**Kick-off: self-propelled rubber track undercarriage**

Small makers of farm, drilling and survey machines want to put their equipment on tracks without designing running gear. We will sell them a rubber track undercarriage chassis: two driven tracks joined by a frame, delivered bare. The customer bolts the machine on top and supplies the oil. We plan 150 a year at a middling price. Cost matters, but a breakdown in a wet field costs the customer more.

**Duty**
- Payload 2,500 kg, carried on a subframe held by M12 bolts. The bolts' fore-and-aft positions differ between customers.
- Climbs 30 degrees fully loaded, forwards or in reverse, and turns on the spot on level ground.
- At least 1.5 km/h.
- Stays put on that slope when oil pressure is lost.
- Ground pressure no more than 45 kPa, loaded.

**Size and mass**
- No more than 2,600 mm long, 1,500 mm wide and 700 mm high, to suit trailers and gateways.
- At least 250 mm clear under the frame between the tracks.
- The tracks rise at the front at 30 degrees or more, so that the machine climbs banks.
- No more than 1,000 kg, for workshop hoists.

**Interfaces**
- The host gives each side 35 L/min at 160 bar, with short peaks of 200 bar.
- Work lines are G1/2; drain and pilot lines are G1/4.
- Pump, valves, tank and controls stay with the customer.

**Environment**
- Mud, standing water, stones and stubble, then a hose-down.
- Stones will get between track and wheels, and must not break anything.
- Track tension must be adjustable in the field with the tools that a farmer carries.
- A farm workshop must be able to change a track.

Processes and suppliers are open.

## Design

**What the slope and the load ask**

I assume 860 kg for the chassis, so the loaded machine weighs 3,360 kg, or 33 kN. On 30 degrees each track pulls 8.2 kN against gravity and about 1.4 kN against rolling resistance, taken as a tenth of the load on the ground. With 1.35 m of track on the ground, 1.02 m apart, and friction of 0.7, turning on the spot takes 0.7 x 33 x 1.35 / (4 x 1.02) = 7.6 kN a track, or 9.3 with rolling resistance.

Three rougher cases size the structure. One pair of road wheels carries a quarter of the machine on a stone, 8.2 kN. Half the payload rests on one cross member, 12.3 kN. Half of one track's sideways friction reaches the front idler, 0.7 x 33 / 4 = 5.8 kN.

**Track width and stance**

With 1,350 mm on the ground, 250 mm tracks would press 33 kN / (2 x 1.35 x 0.25) = 49 kPa, which fails. A 320 mm track gives 38 kPa. A 400 mm track over the same 700 mm gap would use the whole width limit. I take a stock 320 x 54 x 92 track at 1,020 mm gauge, 1,340 mm wide overall.

The idler's axis stands 345 mm up, and the first road wheel is 155 mm behind it. The track then rises at 36 degrees. With the idler 35 mm further out, to take up a worn track, it still rises at 31.

**Wheels that straddle the horns**

Seven pairs of 210 mm wheels a side stand 225 mm apart. Each pair runs 3 mm outside the track's guide horns, so every axle guides the track. The idler is a narrow disc, 26 mm wide, running between the horns. It therefore fits between the first pair of wheels, which keeps the front short.

Outboard brackets would catch stubble. Instead each pair turns on a live 30 mm shaft in a central housing, on two 30206 taper roller bearings behind cassette mud seals. There is no suspension: at walking pace the rubber has to do that work.

**A ladder, not a deck**

A 10 mm deck plate, 880 x 1,400 mm, weighs 97 kg, against about 42 for a ladder, and holds mud. A single cross member 120 mm deep would leave just the 250 mm of clearance asked, with none to spare. I choose four 70 x 70 x 4 tubes with their tops at 370 mm, which leaves 300 mm beneath. Channel rails, 100 x 50 x 4, join them. Half the payload entering one tube at the rails gives 6.1 kN x 195 mm = 1.2 kN m, or 61 MPa. The whole payload at the middle of one tube would give about 320 MPa, so a subframe is compulsory.

All rails have 14 mm slots for the M12 bolts. With the front rails left plain, every bolt would stand behind the middle of the ground contact. A quarter of the payload at the middle of a front rail, the longest, gives 6.1 kN x 510 mm / 4 = 0.78 kN m. The slot takes only 2% off the rail's section modulus and leaves 5.0 cm³, which sees 155 MPa. The subframe has to bear on a rail's full width, because a load on the slot's edges alone would bend the 4 mm web. The rail's outer 15 mm lies under the track's upper run, which hangs about 130 mm above it, so the subframe's edge has to stay well below that.

**Side beams open at the nose**

Each beam is a welded S355 box, 140 mm wide, with 5 mm sides, a 10 mm floor and an 8 mm top. The idler has to slide inside it, so floor and hood are forked. Each tine is 52 mm wide. With the idler fully forward, the sideways load gives 5.8 kN x 240 mm = 1.4 kN m on one pair of tines where a roller's screw hole weakens the lower one. Their 5.2 cm³ there sees about 270 MPa. The 5 mm side plate alone has only 0.5 cm³ and would fold.

**One gear stage, and which member stands still**

An orbital motor of 315 cm³ gives 650 N m at 160 bar. The slope needs 9.6 kN x 0.163 m = 1,570 N m at a 19-tooth sprocket, so direct drive fails. Two stages of about 15:1 would crawl at under 0.5 km/h.

One planetary stage with 16, 23 and 62 teeth fits. If the ring stood still, the ratio would be 4.875 and the speed 1.36 km/h, too slow. With the planet carrier fixed and the ring turning the hub, the ratio is 3.875. That gives 28 rpm and 1.7 km/h, with 2,400 N m rated and 3,000 N m peak after about 5% loss.

Each planet pin takes 2 x 815 / (3 x 0.020) = 27 kN at peak, so a cheek holds its outer end too. The fixed carrier passes 3.8 kN m to the spindle through six 10 mm dowels, at 208 MPa in shear. The hub runs on two 32920 taper roller bearings, one either side of the sprocket's plane, so track pull never reaches the motor. Gears are case-hardened 16MnCr5; the ring is heat-treated 42CrMo4.

The motor's 1,000 N m spring-applied brake holds 3,875 N m at the sprocket. Gravity on the slope asks 1,350.

**Tension that gives way to a stone**

A plain screw adjuster is cheaper, but a trapped stone would then stretch the cords with nothing to limit the force. I use a 40 mm grease ram in a barrel that can recoil against a coil spring. Placing spring and barrel in line would lengthen the raised hood by about 100 mm, and only 14 mm is free before the first carrier roller's feet, so the barrel lies inside the spring.

Reversing at rated torque tightens the track on both sides of the idler, one run level and the other at 36 degrees, and pulls it back with 14.7 kN x (1 + cos 36°) = 26.6 kN. The spring is preloaded to 26.7 kN, or 212 bar in the grease. At peak torque the idler yields 13 mm. A stone can push it 25 mm, where the force is 39.5 kN. The wire then sees 645 MPa, or 905 with the curvature factor, so the spring must be shot peened and preset.

The ram can push the idler 35 mm out for wear. With the grease released it comes 55 mm in, to free the track.

**Making 150 a year**

Plates are laser-cut and sections sawn, with no dies to pay for. Threads in the beams and the holes for the idler's stop screws are cut after welding, so distortion doesn't move them. Wheels, housings, hubs and spindles repeat often enough for sand-casting patterns in ductile iron. Wheels and housings keep their drafted walls and cast hollows; hubs and spindles are turned all over.

The dowel holes of spindle, carrier and cheek are reamed with the parts screwed together. Separately reamed patterns would not reliably accept tight dowels. The three stay one marked set.

**Hoses, assembly and service**

No hoses are fitted, and ports are plugged for delivery, except that the left motor's drain has a capped elbow. Both motors are the same article turned round, so the left one's work ports face the rear and the right one's face forward.

Beams are welded first, then joined to the ladder and painted. Rollers go on from below and above, then the reducers, sprockets and motors. The preloaded spring unit slides in from the front, followed by the idler with its yoke and ram. Shoulder screws then stop the slide without squeezing it. Then the track goes on over the let-in idler. The grease valve is behind a small cover in the beam's outer side. Changing a road roller means taking the track off.

**Check against the brief**

- Payload 2,500 kg: met for static load, on a subframe that spreads it: 61 MPa in a tube and 155 in a rail, against a yield of 355. Fatigue isn't shown; the welds, and the tines at their screw holes, have to be worked out for repeated loads before release.
- Slope of 30 degrees and turning on the spot: met on torque, 1,570 and about 1,520 N m against 2,400; grip to be tested. Even with its weight centred over the ground contact, the machine tips on this slope if its centre of gravity is more than about 1.17 m up. With the weight 40 mm off the middle, and the tracks locked and gripping at 0.7, that falls to 635 / 0.7 = 907 mm. The mounting drawing, still to be made, therefore has to keep the loaded machine's centre of gravity no more than 800 mm up, to be proved in a tilt test before release; a taller payload needs a longer ground contact. Customers have yet to be asked whether they can keep to that.
- Speed: met, 1.7 km/h.
- Holding without pressure: met on brake torque; to be tested.
- Ground pressure: met as a mean, 38 kPa. The more heavily loaded end passes 45 once the whole weight lies about 40 mm off the middle of the contact, and a payload centred on the ladder is well past that. The front rails are therefore slotted too, so that bolts can stand on both sides of that middle, and the mounting drawing must keep the whole weight within 40 mm of it, and midway between the tracks, as any sideways offset adds to the pressure. The chassis' own weight lies about 170 mm behind it, so the centre of a full payload belongs 860 x 170 / 2,500 = 58 mm ahead of it, give or take 50.
- Length 2,320 mm, or 2,355 at full take-up; width 1,340; height 606: met.
- Clearance: met, 300 mm.
- Front slope: met, 31 degrees at worst.
- Mass: met on estimate. The parts sum to about 860 kg. To be weighed.
- M12 mounting: met, with limits. The slots lie on both sides of the middle of the ground contact, but stop at the cross members, and the subframe has to bear on the rails' full width, with its edges low enough to clear the tracks' upper runs. Two 10 mm pads on the rear cross member also stand above the rest of the top, so a flat subframe needs 10 mm of packing along the rails.
- Oil supply and ports: met. The right motor's work ports face forward just above the rear pad, where the subframe rests, so hoses there need elbows.
- Stones: to be tested. The idler gives way by 25 mm; a stone that needs more meets a solid stop, and then nothing limits the force. This stays open: the recoil has to be lengthened to suit the largest stone that can get in, or the cords, idler axle and stop sized for that force.
- Tension adjustment in the field: met, with a grease gun and hand tools. Track change in a farm workshop: to be tested.
- Mud and washing: seals to be tested.
- Price: not costed.

The spring's forces assume a shear modulus of 81.5 GPa. Hot-wound bar may have only 78.5, which puts the preload at 25.7 kN, just under the rated reverse pull; the idler would then move about 2 mm. With such bar the spring's free length has to grow from 347 to about 349 mm, so its maker must confirm the modulus before release. Spindle, carrier and cheek can only be replaced as a set.

design.py (build123d, millimetres) builds the pieces and their assembly, and ends with product, the parts list, where each made piece names the folder of its shop programs. Its other words: bodies: what moves as one, the first standing still; joins: how the copies of a body hold; joints: a tree, each at 0 in the pose drawn; stops: copies that meet at the end of a range; couples: gears, screws, belts and cables; rolls: how it runs on the floor; springs: their two ends; order: each copy with the way it comes from, and how far; show: about six seconds of the product at work; along: threaded on before the wire is fixed; carries: the load of its use; yearly: how many are made in a year; spec: the ratings, loads, sizes and flows of such a product; drives: what moves each axis; tools: tool points with their payload; tolerances: datums, sizes and fits that matter, by piece. Part 1 of 3:

FILE: design.py
"""Rubber track undercarriage: two tracks on twin road wheels, a welded ladder frame and two hydraulic planetary drives.

x runs across, y from the idlers (front) to the motors, z up. The origin lies on the floor under the idler axles.
Round pieces are built about z. Their outlines are lists of (diameter, z).
"""
import functools
import math

from build123d import *


# Track, 320 x 54 x 92. Depths count from the cord line.
GAUGE = 1020
TRACK_W, TRACK_PITCH, LINKS = 320, 54, 92
LUG_TOP, CARCASS_OUT, CARCASS_IN = 38, 10, 16
EDGE_OUT, EDGE_IN, PATH_HALF = 6, 4, 108
HOLE_W, BAR_W = 46, 26
HORN_IN, HORN_OUT, HORN_H = 30, 80, 23
LUG_X, LUG_LONG, LUG_SWEEP = (8, 64, 176), (66, 60), 54  # inner end, knee and outer end; length at both ends; sweep back
LUG_CREST, LUG_ROOT, LUG_DRAFT = (38, 142), -10, 16
RIB_FIRST, RIB_PITCH, RIB_GROOVES, GROOVE_W, GROOVE_DEEP = 53, 18.5, 5, 10, 3
SAG_R = 14000

# Axes
IDLER_D, IDLER_Z = 330, 345
WHEEL_D, WHEEL_FIRST, WHEEL_STEP = 210, 155, 225
WHEELS = 7
WHEEL_SUNK = 1  # into the rubber, under the chassis' weight
WHEEL_Z = LUG_TOP + CARCASS_IN - WHEEL_SUNK + WHEEL_D / 2
WHEEL_YS = [WHEEL_FIRST + k * WHEEL_STEP for k in range(WHEELS)]
CARRIER_D, CARRIER_YS = 170, (740, 1285)
SPROCKET_Y, SPROCKET_Z = 1900, 405
SPROCKET_TEETH = 19
SPROCKET_R = SPROCKET_TEETH * TRACK_PITCH / math.tau

# Ladder
DECK_Z = 370
CROSS, CROSS_WALL, CROSS_R, CROSS_YS = 70, 4, 8, (405, 985, 1435, 1770)
RAIL_W, RAIL_H, RAIL_GAP = 100, 50, 530
RAIL_WALL = 4
RAIL_LENGTHS = [b - a - CROSS for a, b in zip(CROSS_YS, CROSS_YS[1:])]
SLOT_W, SLOT_LAND, SLOT_OFF = 14, 20, 8  # takes the payload's M12 bolts
PAD, PAD_AT = (125, 40, 10), 280  # on the rear cross member
VENT_D = 6

# Rollers. Taper roller bearings 30206 back to back, steel shims, cassette seals 45 x 65 x 12 on sleeves, keys DIN 6885, nipples DIN 71412.
BEARING_BORE, BEARING_OD, BEARING_W, CONE_W, CUP_W = 30, 62, 17.25, 16, 14
JOURNAL_D, SEAT_D, BEARING_SEAT = BEARING_BORE + 0.01, BEARING_BORE - 0.02, BEARING_OD - 0.03  # k5, g6, P7
COLLAR_D, COLLAR_R, SHOULDER_D, BEARING_SHIM = 36, 1, 54, (32, 37, 1)  # the shims are picked for 0.05 of end float, and stay inside the cage
SHAFT_SEAL, SEAL_AT, BORE_END, SLEEVE_END = (45, 65, 12), 20, 34, 36  # outward from the cup's shoulder
CONE_AT, SLEEVE_L = BEARING_W - CONE_W, SLEEVE_END - BEARING_W
ROLLER_SHOULDER, HOUSING_D, WAIST_D, WAIST_HALF, NIPPLE_TURN = 38, 76, 66, 24, 135
HOUSING_HALF, WHEEL_HUB_AT = ROLLER_SHOULDER + BORE_END, ROLLER_SHOULDER + SLEEVE_END
WHEEL_FACE, WHEEL_IN = 104, HORN_OUT / 2 + 3  # the rims of every pair of road wheels run close beside the horns, and guide the track
WHEEL_HUB_D, WHEEL_HUB_L, WHEEL_W = 48, WHEEL_FACE - WHEEL_HUB_AT, WHEEL_FACE - WHEEL_IN
WHEEL_WALLS, CARRIER_WALLS = (10, 6, 5), (6, 5, 5)  # web at the hub, web at the rim, and rim
WHEEL_HOLES, WHEEL_HOLE_D, WHEEL_HOLE_R, CARRIER_HOLE_D, CARRIER_HOLE_R = 4, 42, 65, 34, 53
WHEEL_KEY, WHEEL_KEY_SUNK, WHEEL_KEY_AT = (8, 7, 22), 4, WHEEL_HUB_AT + WHEEL_HUB_L / 2
CAP_D, CAP_T, CAP_TAP_DEEP, LOCK_WASHER_T = 50, 8, 24, 2.2
LEG_OUT, LEG_T, LEG_HALF, CARRIER_FOOT_H = WHEEL_IN - 3, 11, (26, 38), 42
FOOT_IN, FOOT_T, FOOT_HALF, FOOT_FILLET, SPOTFACE_D = 16, 13, 62, 3, 18
FOOT_BOLT_ALONG, FOOT_BOLT_ACROSS, PACKER_T = 50, (FOOT_IN + LEG_OUT) / 2, 15

# Idler, along y from its axle
IDLER_RIM_W, IDLER_RIM_IN, IDLER_WEB, IDLER_HUB_D, IDLER_LAND = 26, 300, 10, 78, 16
IDLER_HOLES, IDLER_HOLE_D, IDLER_HOLE_R, IDLER_CONE, IDLER_CONE_L = 6, 72, 101, 30, 17
TAKE_UP, LET_IN, RECOIL = 35, 55, 25  # let in, the idler frees enough track to lift the horns over it and over all road wheels
BLOCK_H, BLOCK_T, BLOCK_FRONT, BLOCK_SCREWS, AXLE_SUNK = 80, 15, -35, 48, 8.5
YOKE_Y, YOKE_T = IDLER_D / 2 + 5, 25

# Side beams, welded boxes over the road wheels. Floor and hood run out to the nose in two tines each, which stiffen it sideways.
BEAM_W, SIDE_T, PLATE_T, TOP_T, FLOOR_T, WALL_T, HEAVY_T, COVER_T = 140, 5, 6, 8, 10, 10, 20, 2
BEAM_IN, BEAM_NOSE, BEAM_END = BEAM_W - 2 * SIDE_T, -90, 1715
GUIDE_W, GUIDE_H, GUIDE_GAP, GUIDE_END = 15, 25, BLOCK_H + 1, 200
SIDE_LOW, SIDE_HIGH, HOOD_Z = IDLER_Z - GUIDE_GAP / 2 - GUIDE_H, DECK_Z - TOP_T, IDLER_Z + GUIDE_GAP / 2 + GUIDE_H
BEAM_UNDER = SIDE_LOW - FLOOR_T
ROAD_FOOT_H = BEAM_UNDER - WHEEL_Z
IDLER_GAP, IDLER_GAP_END, HORN_RELIEF = 36, 240, 80
MUD_HOLE, DRAIN, DOUBLER_L = (70, 95), (80, 12), 160
DIAPHRAGM_YS, END_PLATE_Y = CROSS_YS[1:3], BEAM_END - 12
MOTOR_PLATE_R, MOTOR_PLATE_START, MOTOR_PLATE_LEDGE, GUSSET = 110, 1625, 8, (100, 85)
STOP_D, STOP_L, STOP_THREAD_D, STOP_THREAD_L, STOP_HEAD = 10, 120, 8, 13, (16, 7, 5)  # shoulder screw ISO 7379; head diameter, height and key
STOP_HOLE_D, STOP_SUNK = 10.2, 7
STOP_Z = IDLER_Z - GUIDE_GAP / 2 - STOP_SUNK + STOP_L
BLOCK_IN = BEAM_IN / 2 - 0.5 - BLOCK_T
BLOCK_MID, IDLER_SHOULDER, STOP_Y = BLOCK_IN + BLOCK_T / 2, BLOCK_IN - SLEEVE_END, BLOCK_FRONT - TAKE_UP - STOP_D / 2
IDLER_HALF = IDLER_SHOULDER + BORE_END

# Tensioner. The spring holds the idler against the track's pull up to rated torque in reverse, and gives to a stall or a stone.
# It is hot-wound, ground at both ends, shot peened and preset.
# Wire, outside diameter, active coils, free and fitted length; it is drawn as a plain tube
SPRING = (25, 125, 7.75, 347, 295)
RAM_BORE, RAM_L, RAM_SUNK, RAM_SPIGOT_D = 40, 138, 3, 30
RAM_D, RAM_Y = RAM_BORE - 0.2, YOKE_Y + YOKE_T - RAM_SUNK  # before the chrome
GUIDE_RING_D, GUIDE_RING_W, U_CUP_W, U_CUP_LIP, RAM_WASHER = RAM_BORE - 0.12, 8, 7, 0.5, (13, 37, 3)  # ISO 7093
RAM_END = RAM_L + GUIDE_RING_W + U_CUP_W + 0.5
BARREL_Y, BARREL_D, BARREL_PITCH, BARREL_DEEP, PASSAGE_D = YOKE_Y + YOKE_T + LET_IN, 55, 2, 158, 32
WIPER_D, WIPER_W, NUT_D, NUT_W = 48, 7, 75, 11  # lock nut KM 11
SEAT_OD, SPRING_SEAT_T, SPIGOT_D, SPIGOT_L, SEAT_FLOOR = 120, 12, 73, 6, 8
SPRING_Y = BARREL_Y + 1 + NUT_W + SPRING_SEAT_T
SEAT_Y = SPRING_Y + SPRING[4]
BULKHEAD_Y = SEAT_Y + SPRING_SEAT_T
HEAD_D, HEAD_FLATS, HEAD_Y = 63, 56, BULKHEAD_Y - RECOIL  # the flats stay in the bulkhead's slot over the whole recoil
VALVE_D, VALVE_PITCH, VALVE_L, VALVE_Y, SEALING_RING = 14, 1.5, 12, BULKHEAD_Y + WALL_T + 22, (14.2, 18, 1.5)  # DIN 7603
BARREL_L, PASSAGE_DEEP = VALVE_Y + 16 - BARREL_Y, VALVE_Y + 8 - BARREL_Y
STEP_Y = BARREL_Y + BARREL_L + RECOIL
HOOD_END = STEP_Y + WALL_T
WINDOW, COVER, COVER_SCREWS = (40, 50), (54, 94), 72  # centred on the valve, for a socket

# Final drive, along z outward from the middle of the track. Taper roller bearings 32920, cassette seal 120 x 150 x 12.
# The sun's flanks bear 1120 MPa at rated torque and 1250 at peak, before load factors.
MODULE, PRESSURE_ANGLE, SUN_TEETH, PLANET_TEETH, PLANETS, BACKLASH = 2.5, 25, 16, 23, 3, 0.12
RING_TEETH = SUN_TEETH + 2 * PLANET_TEETH
PLANET_R, PLANET_FIRST = MODULE * (SUN_TEETH + PLANET_TEETH) / 2, 60  # no planet stands at the top, so all pins lie under the oil
MOTOR_FACE, MOTOR_SPIGOT, MOTOR_BOLTS, MOTOR_SHAFT_L = -80, 82.5, 106.4, 56  # SAE A four-bolt flange
MOTOR_L, MOTOR_FLANGE, MOTOR_FLANGE_T, MOTOR_BLOCK = 192, 106, 16, 106
WORK_PORTS, DRAIN_PORT, BRAKE_PORT = [(10, -168), (-10, -142)], -172, -55
G_HALF, G_QUARTER = (20.955, 1.814), (13.157, 1.337)  # ISO 228 pipe threads: diameter, pitch
SPIGOT_GROOVE_D, SPIGOT_GROOVE_AT, SPIGOT_GROOVE_W = 85.6, MOTOR_FACE + 3.5, 2.65  # O-ring 82 x 2, squeezed 21%
SPLINE_TEETH, SPLINE_FORM, SPLINE_L, SPLINE_PLAY = 14, (25.4 / 12, 30), 38, 0.05  # ANSI B92.1, 1 1/4 in, 12/24 pitch: module and pressure angle
SPLINE_SHAFT, SPLINE_BORE = (26.7, 31.2), (27.6, 31.75)  # minor and major diameters
SOCKET_D, RELIEF_D, RELIEF_W = 45, 33, 4
SUN_START, RELIEF_END = MOTOR_FACE + MOTOR_SHAFT_L - SPLINE_L + 1, MOTOR_FACE + MOTOR_SHAFT_L + 0.5
TAPER_BORE, TAPER_OD, TAPER_W, TAPER_ENDS = 100, 140, 25, (-26, 42)
HUB_SEAL, SHIM = (120, 150, 12), (100.1, 120, 1)  # the shim is picked to preload the hub bearings
SPINDLE_PILOT, SPINDLE_FLANGE_D, SPINDLE_FLANGE_T, SPINDLE_BORE, SPINDLE_SHOULDER = 140, 194, 16, 56, 112
SPINDLE_BOLTS, SPINDLE_BOLT_CIRCLE = 12, 170
HUB_D, HUB_ENDS, HUB_RIB_D, HUB_MOUTH_D, HUB_FLANGE_D, HUB_FLANGE_T = 196, (-41, 62), 128, 154, 242, 16
SPROCKET_T, SPROCKET_TIP_D, SPROCKET_SEAT_R, SPROCKET_FLARE = 20, 342, 14, 22
SPROCKET_BOLTS, SPROCKET_BOLT_CIRCLE = 9, 220
CARRIER_PLATE_D, CARRIER_PLATE_T, CARRIER_PLATE_BORE, CARRIER_FIX_R, DOWEL_D, DOWEL_L, DOWEL_TURN = 146, 22, 48, 39, 10, 40, 35
CAGE_BORE, CAGE_WINDOW, CHEEK_T, CHEEK_SCREW_TURN = 102, 66, 12, 15
GEAR_FACE = TAPER_ENDS[1] + CARRIER_PLATE_T
PLANET_W, NEEDLES_BORE, NEEDLES_OD, NEEDLES_W, THRUST_D, THRUST_T = 60, 30, 37, 26, 47, 1  # two needle bearings HK 3026, washers AS 3047
PIN_D, PIN_SEAT_D, OILWAY_D, OIL_HOLE_D = NEEDLES_BORE - 0.01, 25, 8, 4
PLANET_BORE, PLANET_RIB_D, NEEDLES_DEEP, PLANET_FLOAT = NEEDLES_OD - 0.04, 33, NEEDLES_W + 0.5, 0.3
PIN_FREE = PLANET_W + 2 * THRUST_T + PLANET_FLOAT
CHEEK_FACE = GEAR_FACE + PIN_FREE
RING_D, RING_PILOT, RING_RECESS, RING_BOLTS, RING_BOLT_CIRCLE = 194, 164, 3, 16, 179
RING_L = PLANET_W + 2 * RING_RECESS
COVER_FACE = HUB_ENDS[1] + RING_L
GEAR_COVER_T, COVER_FLOOR, COVER_TOP, OIL_PLUG_R, LEVEL_PLUG_TURN = 10, 14, 23, 58, 130
COVER_PILOT_L = RING_RECESS - 1  # its end stays clear of the planets' teeth
SUN_NECK_D, SUN_TEETH_AT, SUN_END = 30, (GEAR_FACE, GEAR_FACE + PLANET_W + 2), COVER_FACE + COVER_FLOOR - 0.5

CLEARANCE = {5: 5.5, 6: 6.6, 8: 9, 10: 11, 12: 13.5}
COARSE = {5: 0.8, 6: 1, 8: 1.25, 10: 1.5, 12: 1.75}
TAP_DRILL = {5: 4.2, 6: 5, 8: 6.8, 10: 8.5, 12: 10.2}
SUNK_HEAD_D, SUNK_HEAD_UNDER = 17.92, 0.3  # ISO 10642 M8
DRAFT = math.tan(math.radians(2))
LOW, HIGH = (Align.CENTER, Align.CENTER, Align.MIN), (Align.CENTER, Align.CENTER, Align.MAX)


def heading(angle):
    return Vector(math.cos(angle), math.sin(angle))


def polar(r, degrees):
    return r * math.cos(math.radians(degrees)), r * math.sin(math.radians(degrees))


def circle_of(diameter, count, first=0):
    return [polar(diameter / 2, first + k * 360 / count) for k in range(count)]


def half_section(outline, rounded=(), radius=4):
    """The face to revolve about z; the corners in rounded get the radius."""
    with BuildSketch(Plane.XZ) as section:
        Polygon(*[(d / 2, z) for d, z in outline], align=None)
        if rounded:
            fillet([v for v in section.vertices() if any(math.dist((2 * v.X, v.Y), corner) < 1e-6 for corner in rounded)], radius)
    return section.sketch


def both_ways(half):
    """An outline that is the same on both sides of z = 0, from its upper half."""
    return half + [(d, -z) for d, z in reversed(half)]


def revolved(outline):
    with BuildPart() as ring:
        revolve(half_section(outline), Axis.Z)
    return ring.part


def plain_ring(bore, outside, width):
    return revolved([(bore, 0), (outside, 0), (outside, width), (bore, width)])


def broken_ring(bore, outside, width, edge=0.5):
    """A ring with a chamfer on all four edges."""
    return revolved([(bore, edge), (bore + 2 * edge, 0), (outside - 2 * edge, 0), (outside, edge), (outside, width - edge), (outside - 2 * edge, width), (bore + 2 * edge, width), (bore, width - edge)])


def drill_depth(d, deep):
    """How far the tap drill's full diameter goes for a thread so deep."""
    return deep + 3 * COARSE[d]


def blind_hole(d, deep, core, drilled):
    """The room of a tapped or reamed blind hole, from z = 0 downward."""
    return revolved([(0, 0), (d, 0), (d, -deep), (core, -deep), (core, -drilled), (0, -drilled - 0.3 * core)])


def blind_thread(d, deep):
    return blind_hole(d, deep, TAP_DRILL[d], drill_depth(d, deep))


def lead_in(d, z=0.0, size=0.5):
    """The room of a 45 degree chamfer at the mouth of a hole, for a face at z that looks either way."""
    return revolved([(0, z + size), (d, z + size), (d + 2 * size, z), (d, z - size), (0, z - size)])


def countersink():
    """The room of a countersunk M8 head, under z = 0."""
    mouth = SUNK_HEAD_D + 2 * SUNK_HEAD_UNDER
    return revolved([(0, 0), (mouth, 0), (0, -mouth / 2)])


def keyseat(key, sunk, shaft_d, at):
    """The room of a round-ended key in a shaft, on its +x side."""
    with BuildPart() as seat:
        with BuildSketch(Plane.YZ.offset(shaft_d / 2 - sunk)), Locations((0, at)):
            SlotOverall(key[2], key[0], rotation=90)
        extrude(amount=key[1])
    return seat.part


def keyway_top(key, sunk, bore):
    return bore / 2 - sunk + key[1] + 0.3


# ---------------------------------------------------------------- track

@functools.cache
def track_runs():
    """The cord line, clockwise in (y, z) from the top of the idler: (start, heading, curvature, length) for each run."""
    idler, sprocket = (Vector(0, IDLER_Z), IDLER_D / 2 + CARCASS_IN), (Vector(SPROCKET_Y, SPROCKET_Z), SPROCKET_R)
    rear, front = [(Vector(y, WHEEL_Z), WHEEL_Z - LUG_TOP) for y in (WHEEL_YS[-1], WHEEL_YS[0])]
    span, a, b = sprocket[0] - idler[0], SAG_R + idler[1], SAG_R + sprocket[1]
    up = math.atan2(span.Y, span.X) + math.acos((a * a + span.length ** 2 - b * b) / (2 * a * span.length))
    to_sag = idler[0] + heading(up) * a - sprocket[0]
    first, way = up - math.pi / 2, math.atan2(to_sag.Y, to_sag.X) - math.pi / 2
    runs = [(idler[0] + heading(up) * idler[1], first, 1 / SAG_R, SAG_R * (way - first))]
    loop = [sprocket, rear, front, idler]
    for (centre, r), (following, next_r) in zip(loop, loop[1:]):
        gap = following - centre
        leave = math.atan2(gap.Y, gap.X) + math.asin((next_r - r) / gap.length)
        runs.append((centre + heading(way + math.pi / 2) * r, way, -1 / r, r * ((way - leave) % math.tau)))
        runs.append((centre + heading(leave + math.pi / 2) * r, leave, 0, math.sqrt(gap.length ** 2 - (next_r - r) ** 2)))
        way = leave
    return runs + [(idler[0] + heading(way + math.pi / 2) * idler[1], way, -1 / idler[1], idler[1] * ((way - first) % math.tau))]


TRACK_LENGTH = sum(run[3] for run in track_runs())
LINK = TRACK_LENGTH / LINKS
FIRST_HOLE, SEATED_BAR = 12, 38  # along the cord line; the core bar that lies in the middle of the sprocket's wrap


def on_track(s):
    """The point that lies s along the cord line, and the heading there."""
    s %= TRACK_LENGTH
    for start, way, bend, length in track_runs():
        if s <= length + 1e-9:
            break
        s -= length
    turned = way + bend * s
    return start + ((heading(way + math.pi / 2) - heading(turned + math.pi / 2)) / bend if bend else heading(way) * s), turned


def track_plane(s):
    """x across the track, y along it, z outward."""
    at, turned = on_track(s)
    return Plane((0, at.X, at.Y), x_dir=(1, 0, 0), z_dir=(0, -math.sin(turned), math.cos(turned)))


def band(outline, side):
    """An endless band of this section (across, outward)."""
    with BuildLine() as cord:
        s = 0
        for _, _, bend, length in track_runs():
            points = [track_plane(s + f * length).origin for f in (0, 0.5, 1)]
            if bend:
                ThreePointArc(*points)
            else:
                Line(points[0], points[2])
            s += length
    return Solid.sweep(Face(Wire.make_polygon([track_plane(0).from_local_coords((side * x, 0, out)) for x, out in outline])), cord.wire())


def core_bar():
    """The bare middle of a forged core: sprocket seat and two guide horns."""
    root = CARCASS_IN / 2
    with BuildPart() as bar:
        with BuildSketch(Plane.YZ), Locations((0, BAR_W / 2 - CARCASS_IN)):
            Circle(BAR_W / 2)
            Rectangle(BAR_W, CARCASS_OUT - 1 + CARCASS_IN - BAR_W / 2, align=(Align.CENTER, Align.MIN))
        extrude(amount=HOLE_W / 2 + 7, both=True)
        with BuildSketch(Plane.XY.offset(-root)), GridLocations((HORN_IN + HORN_OUT) / 2, 0, 2, 1):
            Rectangle((HORN_OUT - HORN_IN) / 2, BAR_W + 4)
        extrude(amount=root - CARCASS_IN - HORN_H, taper=9)
    return bar.part


def lug_blank(side):
    """A swept-back tread block, a little deeper and wider than the tread."""
    rows = [(LUG_X[0], 0, LUG_LONG[0]), (LUG_X[1], 0, LUG_LONG[0]), (LUG_X[2], LUG_SWEEP, LUG_LONG[1])]
    outline = [(side * x, LUG_SWEEP / 2 - back + end * long / 2) for end in (-1, 1) for x, back, long in rows[::-end]]
    with BuildPart() as lug:
        with BuildSketch(Plane.XY.offset(LUG_ROOT)):
            Polygon(*outline[::side], align=None)
        extrude(amount=LUG_TOP + 1 - LUG_ROOT, taper=LUG_DRAFT)
    return lug.part


@functools.cache
def make_right_track():
    holes = [FIRST_HOLE + k * LINK for k in range(LINKS)]
    carcass = [(HOLE_W / 2, -CARCASS_IN), (PATH_HALF, -CARCASS_IN), (TRACK_W / 2, -EDGE_IN), (TRACK_W / 2, EDGE_OUT), (PATH_HALF, CARCASS_OUT), (HOLE_W / 2, CARCASS_OUT)]
    ribs = [(RIB_FIRST + k * RIB_PITCH + dx, LUG_TOP - deep) for k in range(RIB_GROOVES) for dx, deep in ((-GROOVE_W / 2, 0), (0, GROOVE_DEEP), (GROOVE_W / 2, 0))]
    tread = [(HOLE_W / 2 + 1, 2), (LUG_CREST[0], LUG_TOP), *ribs, (LUG_CREST[1], LUG_TOP), (TRACK_W / 2 - 2, EDGE_OUT - 1), (TRACK_W / 2 - 2, 2)]
    with BuildPart() as track:
        for side, seats in ((1, holes[::2]), (-1, holes[1::2])):
            envelope, blank = band(tread, side), lug_blank(side)
            add([band(carcass, side), *[(track_plane(s - LUG_SWEEP / 2) * blank & envelope).solid() for s in seats]])
        with Locations(*[track_plane(s + LINK / 2) for s in holes]):
            add(core_bar())
    return track.part


def make_left_track():
    """The same article, one link further on."""
    return mirror(make_right_track(), Plane.YZ)


# ---------------------------------------------------------------- ladder

CROSS_L = GAUGE - BEAM_W
REAR_CROSS_L = GAUGE + 2 * MOTOR_FACE


def cross_tube(length):
    with BuildPart() as tube:
        with BuildSketch(Plane.YZ):
            RectangleRounded(CROSS, CROSS, CROSS_R)
            RectangleRounded(CROSS - 2 * CROSS_WALL, CROSS - 2 * CROSS_WALL, CROSS_R - CROSS_WALL, mode=Mode.SUBTRACT)
        extrude(amount=length / 2, both=True)
        Cylinder(VENT_D / 2, CROSS, align=HIGH, mode=Mode.SUBTRACT)
    return tube.part


def make_cross_member():
    return cross_tube(CROSS_L)


def make_rear_cross_member():
    return cross_tube(REAR_CROSS_L)


def channel_rail(length, slotted=False):
    """Channel 100 x 50 along x, its back on z = 0."""
    with BuildPart() as rail:
        Box(length, RAIL_W, RAIL_H, align=LOW)
        with Locations((0, 0, RAIL_WALL)):
            Box(length, RAIL_W - 2 * RAIL_WALL, RAIL_H, align=LOW, mode=Mode.SUBTRACT)
        if slotted:
            with BuildSketch(), Locations((0, SLOT_OFF)):
                SlotOverall(length - 2 * SLOT_LAND, SLOT_W)
            extrude(amount=RAIL_WALL, mode=Mode.SUBTRACT)
    return rail.part


def make_front_rail():
    return channel_rail(RAIL_LENGTHS[0], slotted=True)


def make_middle_rail():
    return channel_rail(RAIL_LENGTHS[1], slotted=True)


def make_rear_rail():
    return channel_rail(RAIL_LENGTHS[2], slotted=True)


def make_pad():
    with BuildPart() as pad:
        with BuildSketch():
            RectangleRounded(*PAD[:2], 3)
        extrude(amount=PAD[2])
    return pad.part


# ---------------------------------------------------------------- side beams

def foot_bolts(ys):
    return [(y + along * FOOT_BOLT_ALONG, across * FOOT_BOLT_ACROSS) for y in ys for along in (-1, 1) for across in (-1, 1)]


COVER_HOLES = [(VALVE_Y, IDLER_Z + end * COVER_SCREWS / 2) for end in (-1, 1)]
SPINDLE_HOLES = circle_of(SPINDLE_BOLT_CIRCLE, SPINDLE_BOLTS)
FLANGE_IN = MOTOR_FACE + HEAVY_T
LET_INTO_BEAM = BEAM_W / 2 + FLANGE_IN  # how far the motor plate stands in the beam's inner side


def side_plate(end, window):
    with BuildPart() as plate:
        with BuildSketch():
            Polygon((BEAM_NOSE, SIDE_LOW), (end, SIDE_LOW), (end, SIDE_HIGH), (HOOD_END, SIDE_HIGH), (HOOD_END, HOOD_Z), (BEAM_NOSE, HOOD_Z), align=None)
            if window:
                with Locations((VALVE_Y, IDLER_Z)):
                    RectangleRounded(*WINDOW, 10, mode=Mode.SUBTRACT)
                with Locations(*COVER_HOLES):
                    Circle(5 / 2, mode=Mode.SUBTRACT)  # M5
        extrude(amount=SIDE_T)
    return plate.part


def make_inner_side_plate():
    return side_plate(MOTOR_PLATE_START, window=False)


def make_outer_side_plate():
    return side_plate(BEAM_END, window=True)


GUIDE_OUT = (BEAM_IN - GUIDE_W) / 2
MUD_HOLE_YS = [y + WHEEL_STEP / 2 for y in WHEEL_YS[1:]]
STOP_HOLES = [(STOP_Y, end * GUIDE_OUT) for end in (-1, 1)]


def flange_plate(start, end, thick, holes, hole_d, windows=()):
    """A plate along x. At the nose it is forked for the idler and cut back for the horns; at the tail its -y edge is notched for the motor plate."""
    with BuildPart() as plate:
        with BuildSketch():
            with Locations(((start + end) / 2, 0)):
                Rectangle(end - start, BEAM_W)
            if start == BEAM_NOSE:
                with Locations((start, 0)):
                    SlotOverall(2 * (IDLER_GAP_END - start), IDLER_GAP, mode=Mode.SUBTRACT)
                mouth = BEAM_IN / 2 - GUIDE_W
                Polygon((start, -mouth), (start + HORN_RELIEF, -IDLER_GAP / 2), (start + HORN_RELIEF, IDLER_GAP / 2), (start, mouth), align=None, mode=Mode.SUBTRACT)
            if end == BEAM_END:
                with Locations((MOTOR_PLATE_START, -BEAM_W / 2)):
                    Rectangle(end - MOTOR_PLATE_START, LET_INTO_BEAM, align=Align.MIN, mode=Mode.SUBTRACT)
            for y in windows:
                with Locations((y, 0)):
                    RectangleRounded(*MUD_HOLE, 20, mode=Mode.SUBTRACT)
            with Locations(*holes):
                Circle(hole_d / 2, mode=Mode.SUBTRACT)
        extrude(amount=thick)
    return plate.part


def make_bottom_plate():
    """Tapped M10. It lets mud and water out between the rollers."""
    return flange_plate(BEAM_NOSE, BEAM_END, FLOOR_T, foot_bolts(WHEEL_YS), 10, MUD_HOLE_YS)


def make_top_plate():
    """Tapped M10. Its windows lie over the floor's, so that the box can be hosed out."""
    return flange_plate(HOOD_END, BEAM_END, TOP_T, foot_bolts(CARRIER_YS), 10, MUD_HOLE_YS[2:])


def make_hood():
    return flange_plate(BEAM_NOSE, HOOD_END, PLATE_T, STOP_HOLES, STOP_HOLE_D)


def cross_wall(width, top):
    """The outline of a wall that stands on the beam's floor. Its clipped corners pass the welds."""
    with BuildSketch() as outline:
        Rectangle(width, top - SIDE_LOW, align=(Align.CENTER, Align.MIN))
        chamfer(outline.vertices(), 8)
    return outline.sketch


def make_diaphragm():
    with BuildPart() as plate:
        extrude(cross_wall(BEAM_IN, SIDE_HIGH), amount=SIDE_T)
    return plate.part


END_PLATE_W = BEAM_IN / 2 - FLANGE_IN


def make_end_plate():
    with BuildPart() as plate:
        extrude(cross_wall(END_PLATE_W, SIDE_HIGH), amount=SIDE_T)
    return plate.part


def make_step_plate():
    """The recoil's stop. The arch at its foot drains the valve's chamber and clears the taps."""
    with BuildPart() as plate:
        with BuildSketch():
            add(cross_wall(BEAM_IN, HOOD_Z))
            RectangleRounded(DRAIN[0], 2 * DRAIN[1], 6, mode=Mode.SUBTRACT)
        extrude(amount=WALL_T)
    return plate.part


def make_bulkhead():
    """It backs the spring, and its slot keys the barrel."""
    with BuildPart() as plate:
        with BuildSketch():
            with Locations((0, IDLER_Z - SIDE_LOW)):
                Circle((HEAD_D + 1) / 2)
                Rectangle(HEAD_FLATS + 1, 2 * HEAD_D, mode=Mode.INTERSECT)
        slot = extrude(amount=WALL_T, mode=Mode.PRIVATE)
        extrude(cross_wall(BEAM_IN, HOOD_Z), amount=WALL_T)
        add(slot, mode=Mode.SUBTRACT)
    return plate.part


def make_doubler():
    """It spans from floor to hood. The weld that fills its window ties it to the side plate and the first cross member."""
    with BuildPart() as plate:
        with BuildSketch():
            with Locations((0, IDLER_Z - DECK_Z + CROSS / 2)):
                RectangleRounded(DOUBLER_L, HOOD_Z - SIDE_LOW, 20)
            RectangleRounded(CROSS + 2 * PLATE_T, CROSS + 2 * PLATE_T, CROSS_R + PLATE_T, mode=Mode.SUBTRACT)
        extrude(amount=PLATE_T)
    return plate.part


def guide_rail(hole_d):
    """It bears on a tine of the floor or hood, and is welded to it along the side that faces the idler, clear of the slide block."""
    with BuildPart() as rail:
        with Locations(((BEAM_NOSE + GUIDE_END) / 2, 0)):
            Box(GUIDE_END - BEAM_NOSE, GUIDE_W, GUIDE_H)
        with Locations((STOP_Y, 0)):
            Hole(hole_d / 2)
    return rail.part


def make_upper_guide():
    return guide_rail(STOP_HOLE_D)


def make_lower_guide():
    """The stop screw's shoulder stands in a drilled seat and is tightened on its floor, so that the screw can't draw the rails together."""
    with BuildPart() as rail:
        add(guide_rail(STOP_THREAD_D))
        with Locations((STOP_Y, 0, GUIDE_H / 2)):
            add(revolved([(0, 0), (STOP_HOLE_D, 0), (STOP_HOLE_D, -STOP_SUNK), (0, -STOP_SUNK - 0.3 * STOP_HOLE_D)]), mode=Mode.SUBTRACT)
    return rail.part


def make_motor_plate():
    """About the sprocket's axis; its tail carries on the inner side plate, with a ledge for the welds of floor and top plate."""
    low, high = BEAM_UNDER - MOTOR_PLATE_LEDGE, DECK_Z + MOTOR_PLATE_LEDGE
    tail = [(y - SPROCKET_Y, z - SPROCKET_Z) for y, z in ((MOTOR_PLATE_START, high), (MOTOR_PLATE_START, low), (BEAM_END, low))]
    upper, lower = [heading(math.atan2(z, y) + way * math.acos(MOTOR_PLATE_R / math.hypot(y, z))) * MOTOR_PLATE_R for (y, z), way in ((tail[0], -1), (tail[-1], 1))]
    with BuildPart() as plate:
        with BuildSketch():
            with BuildLine():
                Polyline(upper, *tail, lower)
                ThreePointArc(lower, (MOTOR_PLATE_R, 0), upper)
            make_face()
        extrude(amount=HEAVY_T)
        Hole(SPINDLE_PILOT / 2)
        add(lead_in(SPINDLE_PILOT, 0, 1), mode=Mode.SUBTRACT)
        add(lead_in(SPINDLE_PILOT, HEAVY_T, 1), mode=Mode.SUBTRACT)
        with Locations(*SPINDLE_HOLES):
            Hole(CLEARANCE[12] / 2)
    return plate.part


def make_gusset():
    across, along = GUSSET
    with BuildPart() as plate:
        with BuildSketch():
            Polygon((10, 0), (across, 0), (across, 12), (12, along), (0, along), (0, 10), align=None)
        extrude(amount=PLATE_T)
    return plate.part


def make_access_cover():
    with BuildPart() as cover:
        with BuildSketch():
            with Locations((VALVE_Y, IDLER_Z)):
                RectangleRounded(*COVER, 15)
            with Locations(*COVER_HOLES):
                Circle(CLEARANCE[5] / 2, mode=Mode.SUBTRACT)
        extrude(amount=COVER_T)
    return cover.part


def make_packer():
    with BuildPart() as packer:
        with BuildSketch():
            RectangleRounded(2 * FOOT_HALF + 10, 2 * LEG_OUT + 10, 8)
            RectangleRounded(FOOT_HALF, 2 * FOOT_BOLT_ACROSS, 8, mode=Mode.SUBTRACT)
            with Locations(*foot_bolts([0])):
                Circle(CLEARANCE[10] / 2, mode=Mode.SUBTRACT)
        extrude(amount=PACKER_T)
    return packer.part


# ---------------------------------------------------------------- rollers

def bearing_bore(shoulder):
    """One end of a bore, from its mouth. The seal and the cup are each pressed in to a shoulder."""
    seal_d, mouth, step = SHAFT_SEAL[1], shoulder + BORE_END, shoulder + SEAL_AT
    return [(seal_d + 2, mouth), (seal_d, mouth - 1), (seal_d, step), (BEARING_SEAT + 1, step), (BEARING_SEAT, step - 0.5), (BEARING_SEAT, shoulder), (SHOULDER_D, shoulder)]


def bore_room(shoulder):
    return half_section(both_ways([(0, shoulder + BORE_END), *bearing_bore(shoulder)]))


NIPPLE_TAP_DEEP = 8
HOUSING_PORT = Plane((*polar(WAIST_D / 2, NIPPLE_TURN), 0), z_dir=(*polar(1, NIPPLE_TURN), 0))


def housing_foot(height, top):
    """One of the two feet, drafted both ways from y = 0, with its face at x = top."""
    under = height - FOOT_T - 3
    with BuildPart() as foot:
        with BuildSketch(Plane.XZ), Locations((under, FOOT_IN)):
            Rectangle(top - under, LEG_OUT - FOOT_IN, align=Align.MIN)
        extrude(amount=FOOT_HALF, both=True, taper=1)
    return foot.part


def housing_leg(height):
    """It widens from the barrel to the foot, and passes between the wheel's rim and the idler's."""
    end = height - FOOT_T
    with BuildPart() as leg:
        with BuildSketch(Plane.XZ), Locations((0, LEG_OUT - LEG_T)):
            Rectangle(height, LEG_T, align=Align.MIN)
        extrude(amount=FOOT_HALF, both=True, taper=1)
        with BuildSketch():
            Polygon((0, -LEG_HALF[0]), (end, -LEG_HALF[1]), (end, LEG_HALF[1]), (0, LEG_HALF[0]), align=None)
        extrude(amount=HOUSING_HALF, mode=Mode.INTERSECT)
    return leg.part


def housing_body(height, end, top):
    """The barrel on its feet, before any cut. A tall one stands on legs."""
    waist = [(HOUSING_D, ROLLER_SHOULDER - 4), (WAIST_D, WAIST_HALF)]
    with BuildPart() as body:
        add(housing_foot(height, top))
        if height > CARRIER_FOOT_H:
            add(housing_leg(height))
            fillet(body.edges(Select.NEW), FOOT_FILLET)
        mirror(about=Plane.XY)
        revolve(half_section(both_ways([(0, end), (HOUSING_D, end), *waist])), Axis.Z)
        fillet(body.edges(Select.NEW), FOOT_FILLET)
    return body.part


def bored_housing(height):
    """The shaft runs along z, and the feet face +x."""
    with BuildPart() as housing:
        add(housing_body(height, HOUSING_HALF, height + 5))
        split(bisect_by=Plane.YZ.offset(height), keep=Keep.BOTTOM)
        revolve(bore_room(ROLLER_SHOULDER), Axis.Z, mode=Mode.SUBTRACT)
        with Locations(Plane.YZ.offset(height - FOOT_T)), Locations(*foot_bolts([0])):
            Cylinder(SPOTFACE_D / 2, 4, align=HIGH, mode=Mode.SUBTRACT)
            Cylinder(CLEARANCE[10] / 2, FOOT_T, align=LOW, mode=Mode.SUBTRACT)
        with Locations(HOUSING_PORT):
            Cylinder(6 / 2, NIPPLE_TAP_DEEP, align=HIGH, mode=Mode.SUBTRACT)  # M6
    return housing.part


def make_roller_housing():
    return bored_housing(ROAD_FOOT_H)


def make_carrier_housing():
    return bored_housing(CARRIER_FOOT_H)


def stepped_shaft(shoulder, end):
    """Half the outline of a roller shaft or an idler axle, from its end to its collar. The cone slides along the seat and is tight only on its journal."""
    collar, journal = shoulder + CONE_AT - BEARING_SHIM[2], shoulder + BEARING_W
    return [(0, end), (SEAT_D - 2, end), (SEAT_D, end - 1), (SEAT_D, journal), (JOURNAL_D, journal - 1), (JOURNAL_D, collar), (COLLAR_D, collar)]


def shaft_section(half):
    return half_section(both_ways(half), both_ways(half[-2:-1]), COLLAR_R)


SHAFT_END = WHEEL_FACE - 1
ROLLER_SHAFT = stepped_shaft(ROLLER_SHOULDER, SHAFT_END)


def make_roller_shaft():
    with BuildPart() as shaft:
        revolve(shaft_section(ROLLER_SHAFT), Axis.Z)
        with Locations(Rot(0, 0, 0), Rot(180, 0, 0)):
            add(keyseat(WHEEL_KEY, WHEEL_KEY_SUNK, BEARING_BORE, WHEEL_KEY_AT), mode=Mode.SUBTRACT)
            with Locations((0, 0, SHAFT_END)):
                add(blind_thread(10, CAP_TAP_DEEP), mode=Mode.SUBTRACT)
    return shaft.part


SLEEVE_BORE = BEARING_BORE + 0.05
SLEEVE = [(SLEEVE_BORE + 1, 0), (SHAFT_SEAL[0] - 1, 0), (SHAFT_SEAL[0], 0.5), (SHAFT_SEAL[0], SLEEVE_L - 3), (SHAFT_SEAL[0] - 3, SLEEVE_L), (SLEEVE_BORE, SLEEVE_L), (SLEEVE_BORE, 0.5)]


def make_seal_sleeve():
    """From the cone's back, which it clamps. The seal goes on over its long chamfer."""
    return revolved(SLEEVE)


def wheel_pocket(d, width, walls):
    """The cast hollow behind a wheel's face, from the hub's end at z = 0 round to the rim's."""
    at_hub, at_rim, rim = WHEEL_HUB_L - walls[0], WHEEL_HUB_L - walls[1], d - 2 * walls[2]
    return [(WHEEL_HUB_D, 0), (WHEEL_HUB_D + 2 * at_hub * DRAFT, at_hub), (rim - 2 * (width - walls[1]) * DRAFT, at_rim), (rim, WHEEL_HUB_L - width)]


def wheel_hole(d):
    """A cast hole through the web, d across at the face and drafted toward the hollow."""
    reach = WHEEL_HUB_L / 2
    return revolved([(0, WHEEL_HUB_L + 4), (d - 8 * DRAFT, WHEEL_HUB_L + 4), (d + 2 * reach * DRAFT, WHEEL_HUB_L - reach), (0, WHEEL_HUB_L - reach)])


WHEEL_FILLET, WHEEL_EDGE = 6, 1.5


def disc_wheel(d, width, walls, hole_d, hole_r):
    pocket, face, back = wheel_pocket(d, width, walls), WHEEL_HUB_L, WHEEL_HUB_L - width
    tread = [(d - 2 * WHEEL_EDGE, back), (d, back + WHEEL_EDGE), (d, face - WHEEL_EDGE), (d - 2 * WHEEL_EDGE, face)]
    outline = [(BEARING_BORE, 0.5), (BEARING_BORE + 1, 0), *pocket, *tread, (BEARING_BORE + 1, face), (BEARING_BORE, face - 0.5)]
    with BuildPart() as wheel:
        revolve(half_section(outline, pocket[1:3], WHEEL_FILLET), Axis.Z)
        with PolarLocations(hole_r, WHEEL_HOLES):
            add(wheel_hole(hole_d), mode=Mode.SUBTRACT)
        Box(keyway_top(WHEEL_KEY, WHEEL_KEY_SUNK, BEARING_BORE), WHEEL_KEY[0], face, align=(Align.MIN, Align.CENTER, Align.MIN), mode=Mode.SUBTRACT)
    return wheel.part


def make_road_wheel():
    return disc_wheel(WHEEL_D, WHEEL_W, WHEEL_WALLS, WHEEL_HOLE_D, WHEEL_HOLE_R)


def make_carrier_wheel():
    return disc_wheel(CARRIER_D, WHEEL_HUB_L, CARRIER_WALLS, CARRIER_HOLE_D, CARRIER_HOLE_R)


def make_wheel_cap():
    with BuildPart() as cap:
        Cylinder(CAP_D / 2, CAP_T, align=LOW)
        Hole(CLEARANCE[10] / 2)
    return cap.part


# ---------------------------------------------------------------- idler and tensioner

IDLER_BOSS_D, IDLER_CONE_AT = IDLER_HUB_D + 6, IDLER_WEB / 2 + IDLER_CONE_L
IDLER_CONE_D = IDLER_BOSS_D + 2 * (IDLER_HALF - IDLER_LAND - IDLER_CONE_AT) * DRAFT
IDLER_FLARE = IDLER_CONE_L * math.tan(math.radians(IDLER_CONE))
IDLER_DISH = [(IDLER_BOSS_D, IDLER_HALF - IDLER_LAND), (IDLER_CONE_D, IDLER_CONE_AT), (IDLER_CONE_D + 2 * IDLER_FLARE, IDLER_WEB / 2),
              (IDLER_RIM_IN - 4, IDLER_WEB / 2), (IDLER_RIM_IN, IDLER_RIM_W / 2)]
IDLER_PORT = Plane(((IDLER_CONE_D + IDLER_FLARE) / 2, 0, IDLER_CONE_AT - IDLER_CONE_L / 2), z_dir=Vector(1, 0, 0).rotate(Axis.Y, -IDLER_CONE))
IDLER_PORT_DEEP, AXLE_END, AXLE_TAP_DEEP = 26, BLOCK_IN + AXLE_SUNK - 0.5, 21
IDLER_AXLE = stepped_shaft(IDLER_SHOULDER, AXLE_END)


def idler_hole():
    """A cast hole through the web, drafted both ways."""
    mouth = IDLER_HOLE_D + 2 * IDLER_WEB * DRAFT
    return revolved([(0, IDLER_WEB), (mouth, IDLER_WEB), (IDLER_HOLE_D, 0), (mouth, -IDLER_WEB), (0, -IDLER_WEB)])


def make_idler():
    """Its tread, which runs on the bare core bars, is induction hardened."""
    half = [(0, IDLER_HALF), (IDLER_HUB_D - 2, IDLER_HALF), (IDLER_HUB_D, IDLER_HALF - 1), (IDLER_HUB_D, IDLER_HALF - IDLER_LAND), *IDLER_DISH,
            (IDLER_D - 4, IDLER_RIM_W / 2), (IDLER_D, IDLER_RIM_W / 2 - 2)]
    with BuildPart() as idler:
        revolve(half_section(both_ways(half), both_ways(IDLER_DISH[2:4])), Axis.Z)
        with PolarLocations(IDLER_HOLE_R, IDLER_HOLES, 180 / IDLER_HOLES):
            add(idler_hole(), mode=Mode.SUBTRACT)
        revolve(bore_room(IDLER_SHOULDER), Axis.Z, mode=Mode.SUBTRACT)
        with Locations(IDLER_PORT):
            add(blind_hole(6, NIPPLE_TAP_DEEP, TAP_DRILL[6], IDLER_PORT_DEEP), mode=Mode.SUBTRACT)
    return idler.part


def make_idler_axle():
    with BuildPart() as axle:
        revolve(shaft_section(IDLER_AXLE), Axis.Z)
        with Locations(Rot(0, 0, 0), Rot(180, 0, 0)), Locations((0, 0, AXLE_END)):
            add(blind_thread(8, AXLE_TAP_DEEP), mode=Mode.SUBTRACT)
    return axle.part


BLOCK_TAP_DEEP = 18


def make_slide_block():
    """Along x from the axle's seat, which opens to -z. A screw from outside clamps sleeve, cone and shim against the axle's collar."""
    with BuildPart() as block:
        with Locations(((BLOCK_FRONT + YOKE_Y) / 2, 0)):
            Box(YOKE_Y - BLOCK_FRONT, BLOCK_H, BLOCK_T)
        with Locations((0, 0, -BLOCK_T / 2)):
            Cylinder(BEARING_BORE / 2, AXLE_SUNK, align=LOW, mode=Mode.SUBTRACT)
            add(lead_in(BEARING_BORE), mode=Mode.SUBTRACT)
        Hole(CLEARANCE[8] / 2)
        with Locations((0, 0, BLOCK_T / 2)):
            add(countersink(), mode=Mode.SUBTRACT)
        with Locations(Plane.YZ.offset(YOKE_Y)), GridLocations(BLOCK_SCREWS, 0, 2, 1):
            add(blind_thread(8, BLOCK_TAP_DEEP), mode=Mode.SUBTRACT)
    return block.part


YOKE_W, RAM_SCREW_SUNK = 2 * (BLOCK_IN + BLOCK_T), 11
YOKE_HOLES = [(across * BLOCK_MID, up * BLOCK_SCREWS / 2) for across in (-1, 1) for up in (-1, 1)]


def make_yoke():
    with BuildPart() as yoke:
        Box(YOKE_W, BLOCK_H, YOKE_T, align=LOW)
        Cylinder(SPOTFACE_D / 2, RAM_SCREW_SUNK, align=LOW, mode=Mode.SUBTRACT)
        with Locations((0, 0, YOKE_T)):
            CounterBoreHole(CLEARANCE[10] / 2, RAM_BORE / 2, RAM_SUNK)
            with Locations(*YOKE_HOLES):
                Hole(CLEARANCE[8] / 2)
    return yoke.part


RAM = [(0, 0), (RAM_D - 1, 0), (RAM_D, 0.5), (RAM_D, RAM_L - 0.3), (RAM_D - 0.6, RAM_L), (RAM_SPIGOT_D, RAM_L), (RAM_SPIGOT_D, RAM_END - 1), (RAM_SPIGOT_D - 1, RAM_END), (0, RAM_END)]
RAM_TAP_DEEP = 20


def make_ram():
    """Its spigot carries the guide ring, which backs the U-cup; a washer keeps both on."""
    with BuildPart() as ram:
        revolve(half_section(RAM), Axis.Z)
        with Locations(Rot(180, 0, 0)):
            add(blind_thread(10, RAM_TAP_DEEP), mode=Mode.SUBTRACT)
        with Locations((0, 0, RAM_END)):
            add(blind_thread(12, RAM_TAP_DEEP), mode=Mode.SUBTRACT)
    return ram.part


HEAD_AT, VALVE_AT = HEAD_Y - BARREL_Y, VALVE_Y - BARREL_Y
BARREL_OUTSIDE = [(BARREL_D - 2, 0), (BARREL_D, 1), (BARREL_D, HEAD_AT), (HEAD_D, HEAD_AT), (HEAD_D, BARREL_L - 2), (HEAD_D - 4, BARREL_L), (0, BARREL_L)]
BARREL_BORE = [(WIPER_D + 1, 0), (WIPER_D, 0.5), (WIPER_D, WIPER_W), (RAM_BORE + 2, WIPER_W), (RAM_BORE, WIPER_W + 3), (RAM_BORE, BARREL_DEEP), (PASSAGE_D, BARREL_DEEP),
               (PASSAGE_D, PASSAGE_DEEP), (0, PASSAGE_DEEP)]


def make_barrel():
    """The grease cylinder, from its mouth, which has an M55 x 2 thread outside. The valve's M14 x 1.5 stands in the head's +x flat."""
    with BuildPart() as barrel:
        revolve(half_section(BARREL_OUTSIDE + BARREL_BORE[::-1]), Axis.Z)
        Box(HEAD_FLATS, 2 * HEAD_D, BARREL_L, align=LOW, mode=Mode.INTERSECT)
        with Locations(Plane((0, 0, VALVE_AT), z_dir=(1, 0, 0))):
            Cylinder(VALVE_D / 2, HEAD_D, align=LOW, mode=Mode.SUBTRACT)
    return barrel.part


SEAT_BORE, SEAT_POCKET_D, SEAT_POCKET_AT = BARREL_D + 0.3, HEAD_D + 0.5, HEAD_Y - SEAT_Y

def spring_seat(spigot):
    """The outside of a seat. The spring stands on z = 0, round the spigot."""
    return [(SPIGOT_D - 2, -spigot), (SPIGOT_D, 1 - spigot), (SPIGOT_D, 0), (SEAT_OD, 0), (SEAT_OD, SPRING_SEAT_T - 1), (SEAT_OD - 2, SPRING_SEAT_T)]


FRONT_SEAT = spring_seat(SPIGOT_L), [(SEAT_BORE + 1, SPRING_SEAT_T), (SEAT_BORE, SPRING_SEAT_T - 0.5), (SEAT_BORE, -SPIGOT_L)]
REAR_SEAT = spring_seat(SEAT_FLOOR - SEAT_POCKET_AT), [(SEAT_POCKET_D + 1, SPRING_SEAT_T), (SEAT_POCKET_D, SPRING_SEAT_T - 0.5), (SEAT_POCKET_D, SEAT_POCKET_AT),
                                                       (SEAT_BORE, SEAT_POCKET_AT), (SEAT_BORE, SEAT_POCKET_AT - SEAT_FLOOR)]


def make_front_seat():
    return revolved(FRONT_SEAT[0] + FRONT_SEAT[1])


def make_rear_seat():
    """The barrel's head rests in its pocket, and so closes the preload."""
    return revolved(REAR_SEAT[0] + REAR_SEAT[1])


def make_recoil_spring():
    wire, outside, _, _, fitted = SPRING
    return plain_ring(outside - 2 * wire, outside, fitted)


# ---------------------------------------------------------------- final drive

GEAR_FORM = (MODULE, PRESSURE_ANGLE)


def flank(teeth, radii, thick, form):
    """(radius, half the tooth's angle in degrees) on an involute tooth that is so thick on its pitch circle. form: module and pressure angle."""
    pitch, pressure = form[0] * teeth / 2, math.radians(form[1])
    base = pitch * math.cos(pressure)
    return [(r, math.degrees(thick / (2 * pitch) + math.tan(pressure) - pressure - math.tan(a) + a)) for r in radii for a in [math.acos(base / max(r, base))]]


def toothed(teeth, root, tip, thick, form):
    """The face of a spur gear or spline, with a tooth on +x."""
    foot = max(root, form[0] * teeth / 2 * math.cos(math.radians(form[1])))
    side, step = flank(teeth, (foot, (foot + tip) / 2, tip), thick, form), 360 / teeth
    with BuildSketch() as gear:
        with BuildLine():
            for at in (k * step for k in range(teeth)):
                for way in (-1, 1):
                    ThreePointArc(*[polar(r, at + way * half) for r, half in side])
                    if foot > root:
                        Line(polar(root, at + way * side[0][1]), polar(foot, at + way * side[0][1]))
                ThreePointArc(*[polar(tip, at + way * side[-1][1]) for way in (-1, 0, 1)])
                ThreePointArc(*[polar(root, at + turn) for turn in (side[0][1], step / 2, step - side[0][1])])
        make_face()
    return gear.sketch


def tip_d(teeth):
    return MODULE * (teeth + 2)


def spur(teeth):
    return toothed(teeth, MODULE * (teeth / 2 - 1.25), tip_d(teeth) / 2, math.pi * MODULE / 2 - BACKLASH, GEAR_FORM)


RING_GAPS = (RING_TEETH, MODULE * (RING_TEETH / 2 - 1), MODULE * (RING_TEETH / 2 + 1.25), math.pi * MODULE / 2 + BACKLASH, GEAR_FORM)
SPLINE, SPLINE_GAPS = [(SPLINE_TEETH, minor / 2, major / 2, math.pi * SPLINE_FORM[0] / 2 + play, SPLINE_FORM) for (minor, major), play in ((SPLINE_SHAFT, -SPLINE_PLAY), (SPLINE_BORE, SPLINE_PLAY))]
FLANGE_OUT = FLANGE_IN + SPINDLE_FLANGE_T
SPINDLE_FIT, TAPER_SEAT_D = SPINDLE_PILOT - 0.4, TAPER_BORE + 0.02
SPINDLE_OUTSIDE = [(SPINDLE_FIT - 2, MOTOR_FACE), (SPINDLE_FIT, MOTOR_FACE + 1), (SPINDLE_FIT, FLANGE_IN), (SPINDLE_FLANGE_D - 2, FLANGE_IN), (SPINDLE_FLANGE_D, FLANGE_IN + 1),
                   (SPINDLE_FLANGE_D, FLANGE_OUT - 1), (SPINDLE_FLANGE_D - 2, FLANGE_OUT), (HUB_SEAL[0], FLANGE_OUT), (HUB_SEAL[0], TAPER_ENDS[0] - 2),
                   (SPINDLE_SHOULDER, TAPER_ENDS[0]), (TAPER_SEAT_D, TAPER_ENDS[0]), (TAPER_SEAT_D, TAPER_ENDS[1] - 1), (TAPER_SEAT_D - 2, TAPER_ENDS[1])]
SPINDLE_INSIDE = [(MOTOR_SPIGOT + 2, MOTOR_FACE), (MOTOR_SPIGOT, MOTOR_FACE + 1), (MOTOR_SPIGOT, MOTOR_FACE + 8), (SPINDLE_BORE + 2, MOTOR_FACE + 8), (SPINDLE_BORE, MOTOR_FACE + 9), (SPINDLE_BORE, TAPER_ENDS[1])]
MOTOR_HOLES, MOTOR_TAP_DEEP = circle_of(MOTOR_BOLTS, 4, 45), 23
PLANET_TURNS = [PLANET_FIRST + k * 360 / PLANETS for k in range(PLANETS)]
PLANET_AXES, POST_TURN = [polar(PLANET_R, turn) for turn in PLANET_TURNS], PLANET_FIRST - 180 / PLANETS
CARRIER_SCREWS, CARRIER_TAP_DEEP = circle_of(2 * CARRIER_FIX_R, PLANETS, POST_TURN), 22
DOWELS = [polar(CARRIER_FIX_R, turn + way * DOWEL_TURN) for way in (1, -1) for turn in PLANET_TURNS]
DOWEL_DEEP, DOWEL_TIGHT, DOWEL_DRILL = DOWEL_L / 2, DOWEL_D - 0.03, DOWEL_D - 0.2
CARRIER_RUNOUT = 0.04  # of its rim against the spindle's bearing seat, as the two are dowelled


def make_spindle():
    """Fixed to the motor plate. It carries the motor, both hub bearings and the planet carrier."""
    with BuildPart() as spindle:
        revolve(half_section(SPINDLE_OUTSIDE + SPINDLE_INSIDE[::-1]), Axis.Z)
        with Locations((0, 0, SPIGOT_GROOVE_AT)):
            Cylinder(SPIGOT_GROOVE_D / 2, SPIGOT_GROOVE_W, mode=Mode.SUBTRACT)
        with Locations(*SPINDLE_HOLES):
            Hole(12 / 2)  # M12
        with Locations(*[Pos(x, y, MOTOR_FACE) * Rot(180, 0, 0) for x, y in MOTOR_HOLES]):
            add(blind_thread(12, MOTOR_TAP_DEEP), mode=Mode.SUBTRACT)
        with Locations((0, 0, TAPER_ENDS[1])):
            with Locations(*CARRIER_SCREWS):
                add(blind_thread(12, CARRIER_TAP_DEEP), mode=Mode.SUBTRACT)
            with Locations(*DOWELS):
                add(blind_hole(DOWEL_TIGHT, DOWEL_DEEP + 1, DOWEL_DRILL, DOWEL_DEEP + 3), mode=Mode.SUBTRACT)
    return spindle.part


HUB_FLANGE = (-SPROCKET_T / 2 - HUB_FLANGE_T, -SPROCKET_T / 2)
HUB_FIT, PILOT_FIT, PILOT_L = HUB_D - 0.1, RING_PILOT - 0.06, RING_RECESS - 0.5
HUB_WAIST_D = HUB_SEAL[1] + 22
HUB_OUTSIDE = [(HUB_WAIST_D - 2, HUB_ENDS[0]), (HUB_WAIST_D, HUB_ENDS[0] + 1), (HUB_WAIST_D, HUB_FLANGE[0]), (HUB_FLANGE_D - 2, HUB_FLANGE[0]), (HUB_FLANGE_D, HUB_FLANGE[0] + 1),
               (HUB_FLANGE_D, HUB_FLANGE[1] - 1), (HUB_FLANGE_D - 2, HUB_FLANGE[1]), (HUB_FIT, HUB_FLANGE[1]), (HUB_FIT, SPROCKET_T / 2), (RING_D, SPROCKET_T / 2 + 3),
               (RING_D, HUB_ENDS[1]), (PILOT_FIT, HUB_ENDS[1]), (PILOT_FIT, HUB_ENDS[1] + PILOT_L - 0.5), (PILOT_FIT - 1, HUB_ENDS[1] + PILOT_L)]
CUP_SEAT = TAPER_OD - 0.04  # P7
HUB_RIB = (TAPER_ENDS[0] + TAPER_W, TAPER_ENDS[1] - TAPER_W)
HUB_INSIDE = [(HUB_SEAL[1] + 2, HUB_ENDS[0]), (HUB_SEAL[1], HUB_ENDS[0] + 1), (HUB_SEAL[1], HUB_ENDS[0] + HUB_SEAL[2] + 1), (TAPER_OD + 2, HUB_ENDS[0] + HUB_SEAL[2] + 1),
              (CUP_SEAT, HUB_ENDS[0] + HUB_SEAL[2] + 2), (CUP_SEAT, HUB_RIB[0]), (HUB_RIB_D, HUB_RIB[0]), (HUB_RIB_D, HUB_RIB[1]), (CUP_SEAT, HUB_RIB[1]),
              (CUP_SEAT, TAPER_ENDS[1] - 3), (TAPER_OD + 2, TAPER_ENDS[1] - 2), (HUB_MOUTH_D, TAPER_ENDS[1] - 2), (HUB_MOUTH_D, HUB_ENDS[1] + PILOT_L)]
SPROCKET_HOLES = circle_of(SPROCKET_BOLT_CIRCLE, SPROCKET_BOLTS)
RING_HOLES, RING_TAP_DEEP = circle_of(RING_BOLT_CIRCLE, RING_BOLTS, 180 / RING_BOLTS), 17


def make_hub():
    with BuildPart() as hub:
        revolve(half_section(HUB_OUTSIDE + HUB_INSIDE[::-1]), Axis.Z)
        with Locations(*SPROCKET_HOLES):
            Hole(12 / 2)  # M12
        with Locations(*[(x, y, HUB_ENDS[1]) for x, y in RING_HOLES]):
            add(blind_thread(8, RING_TAP_DEEP), mode=Mode.SUBTRACT)
    return hub.part
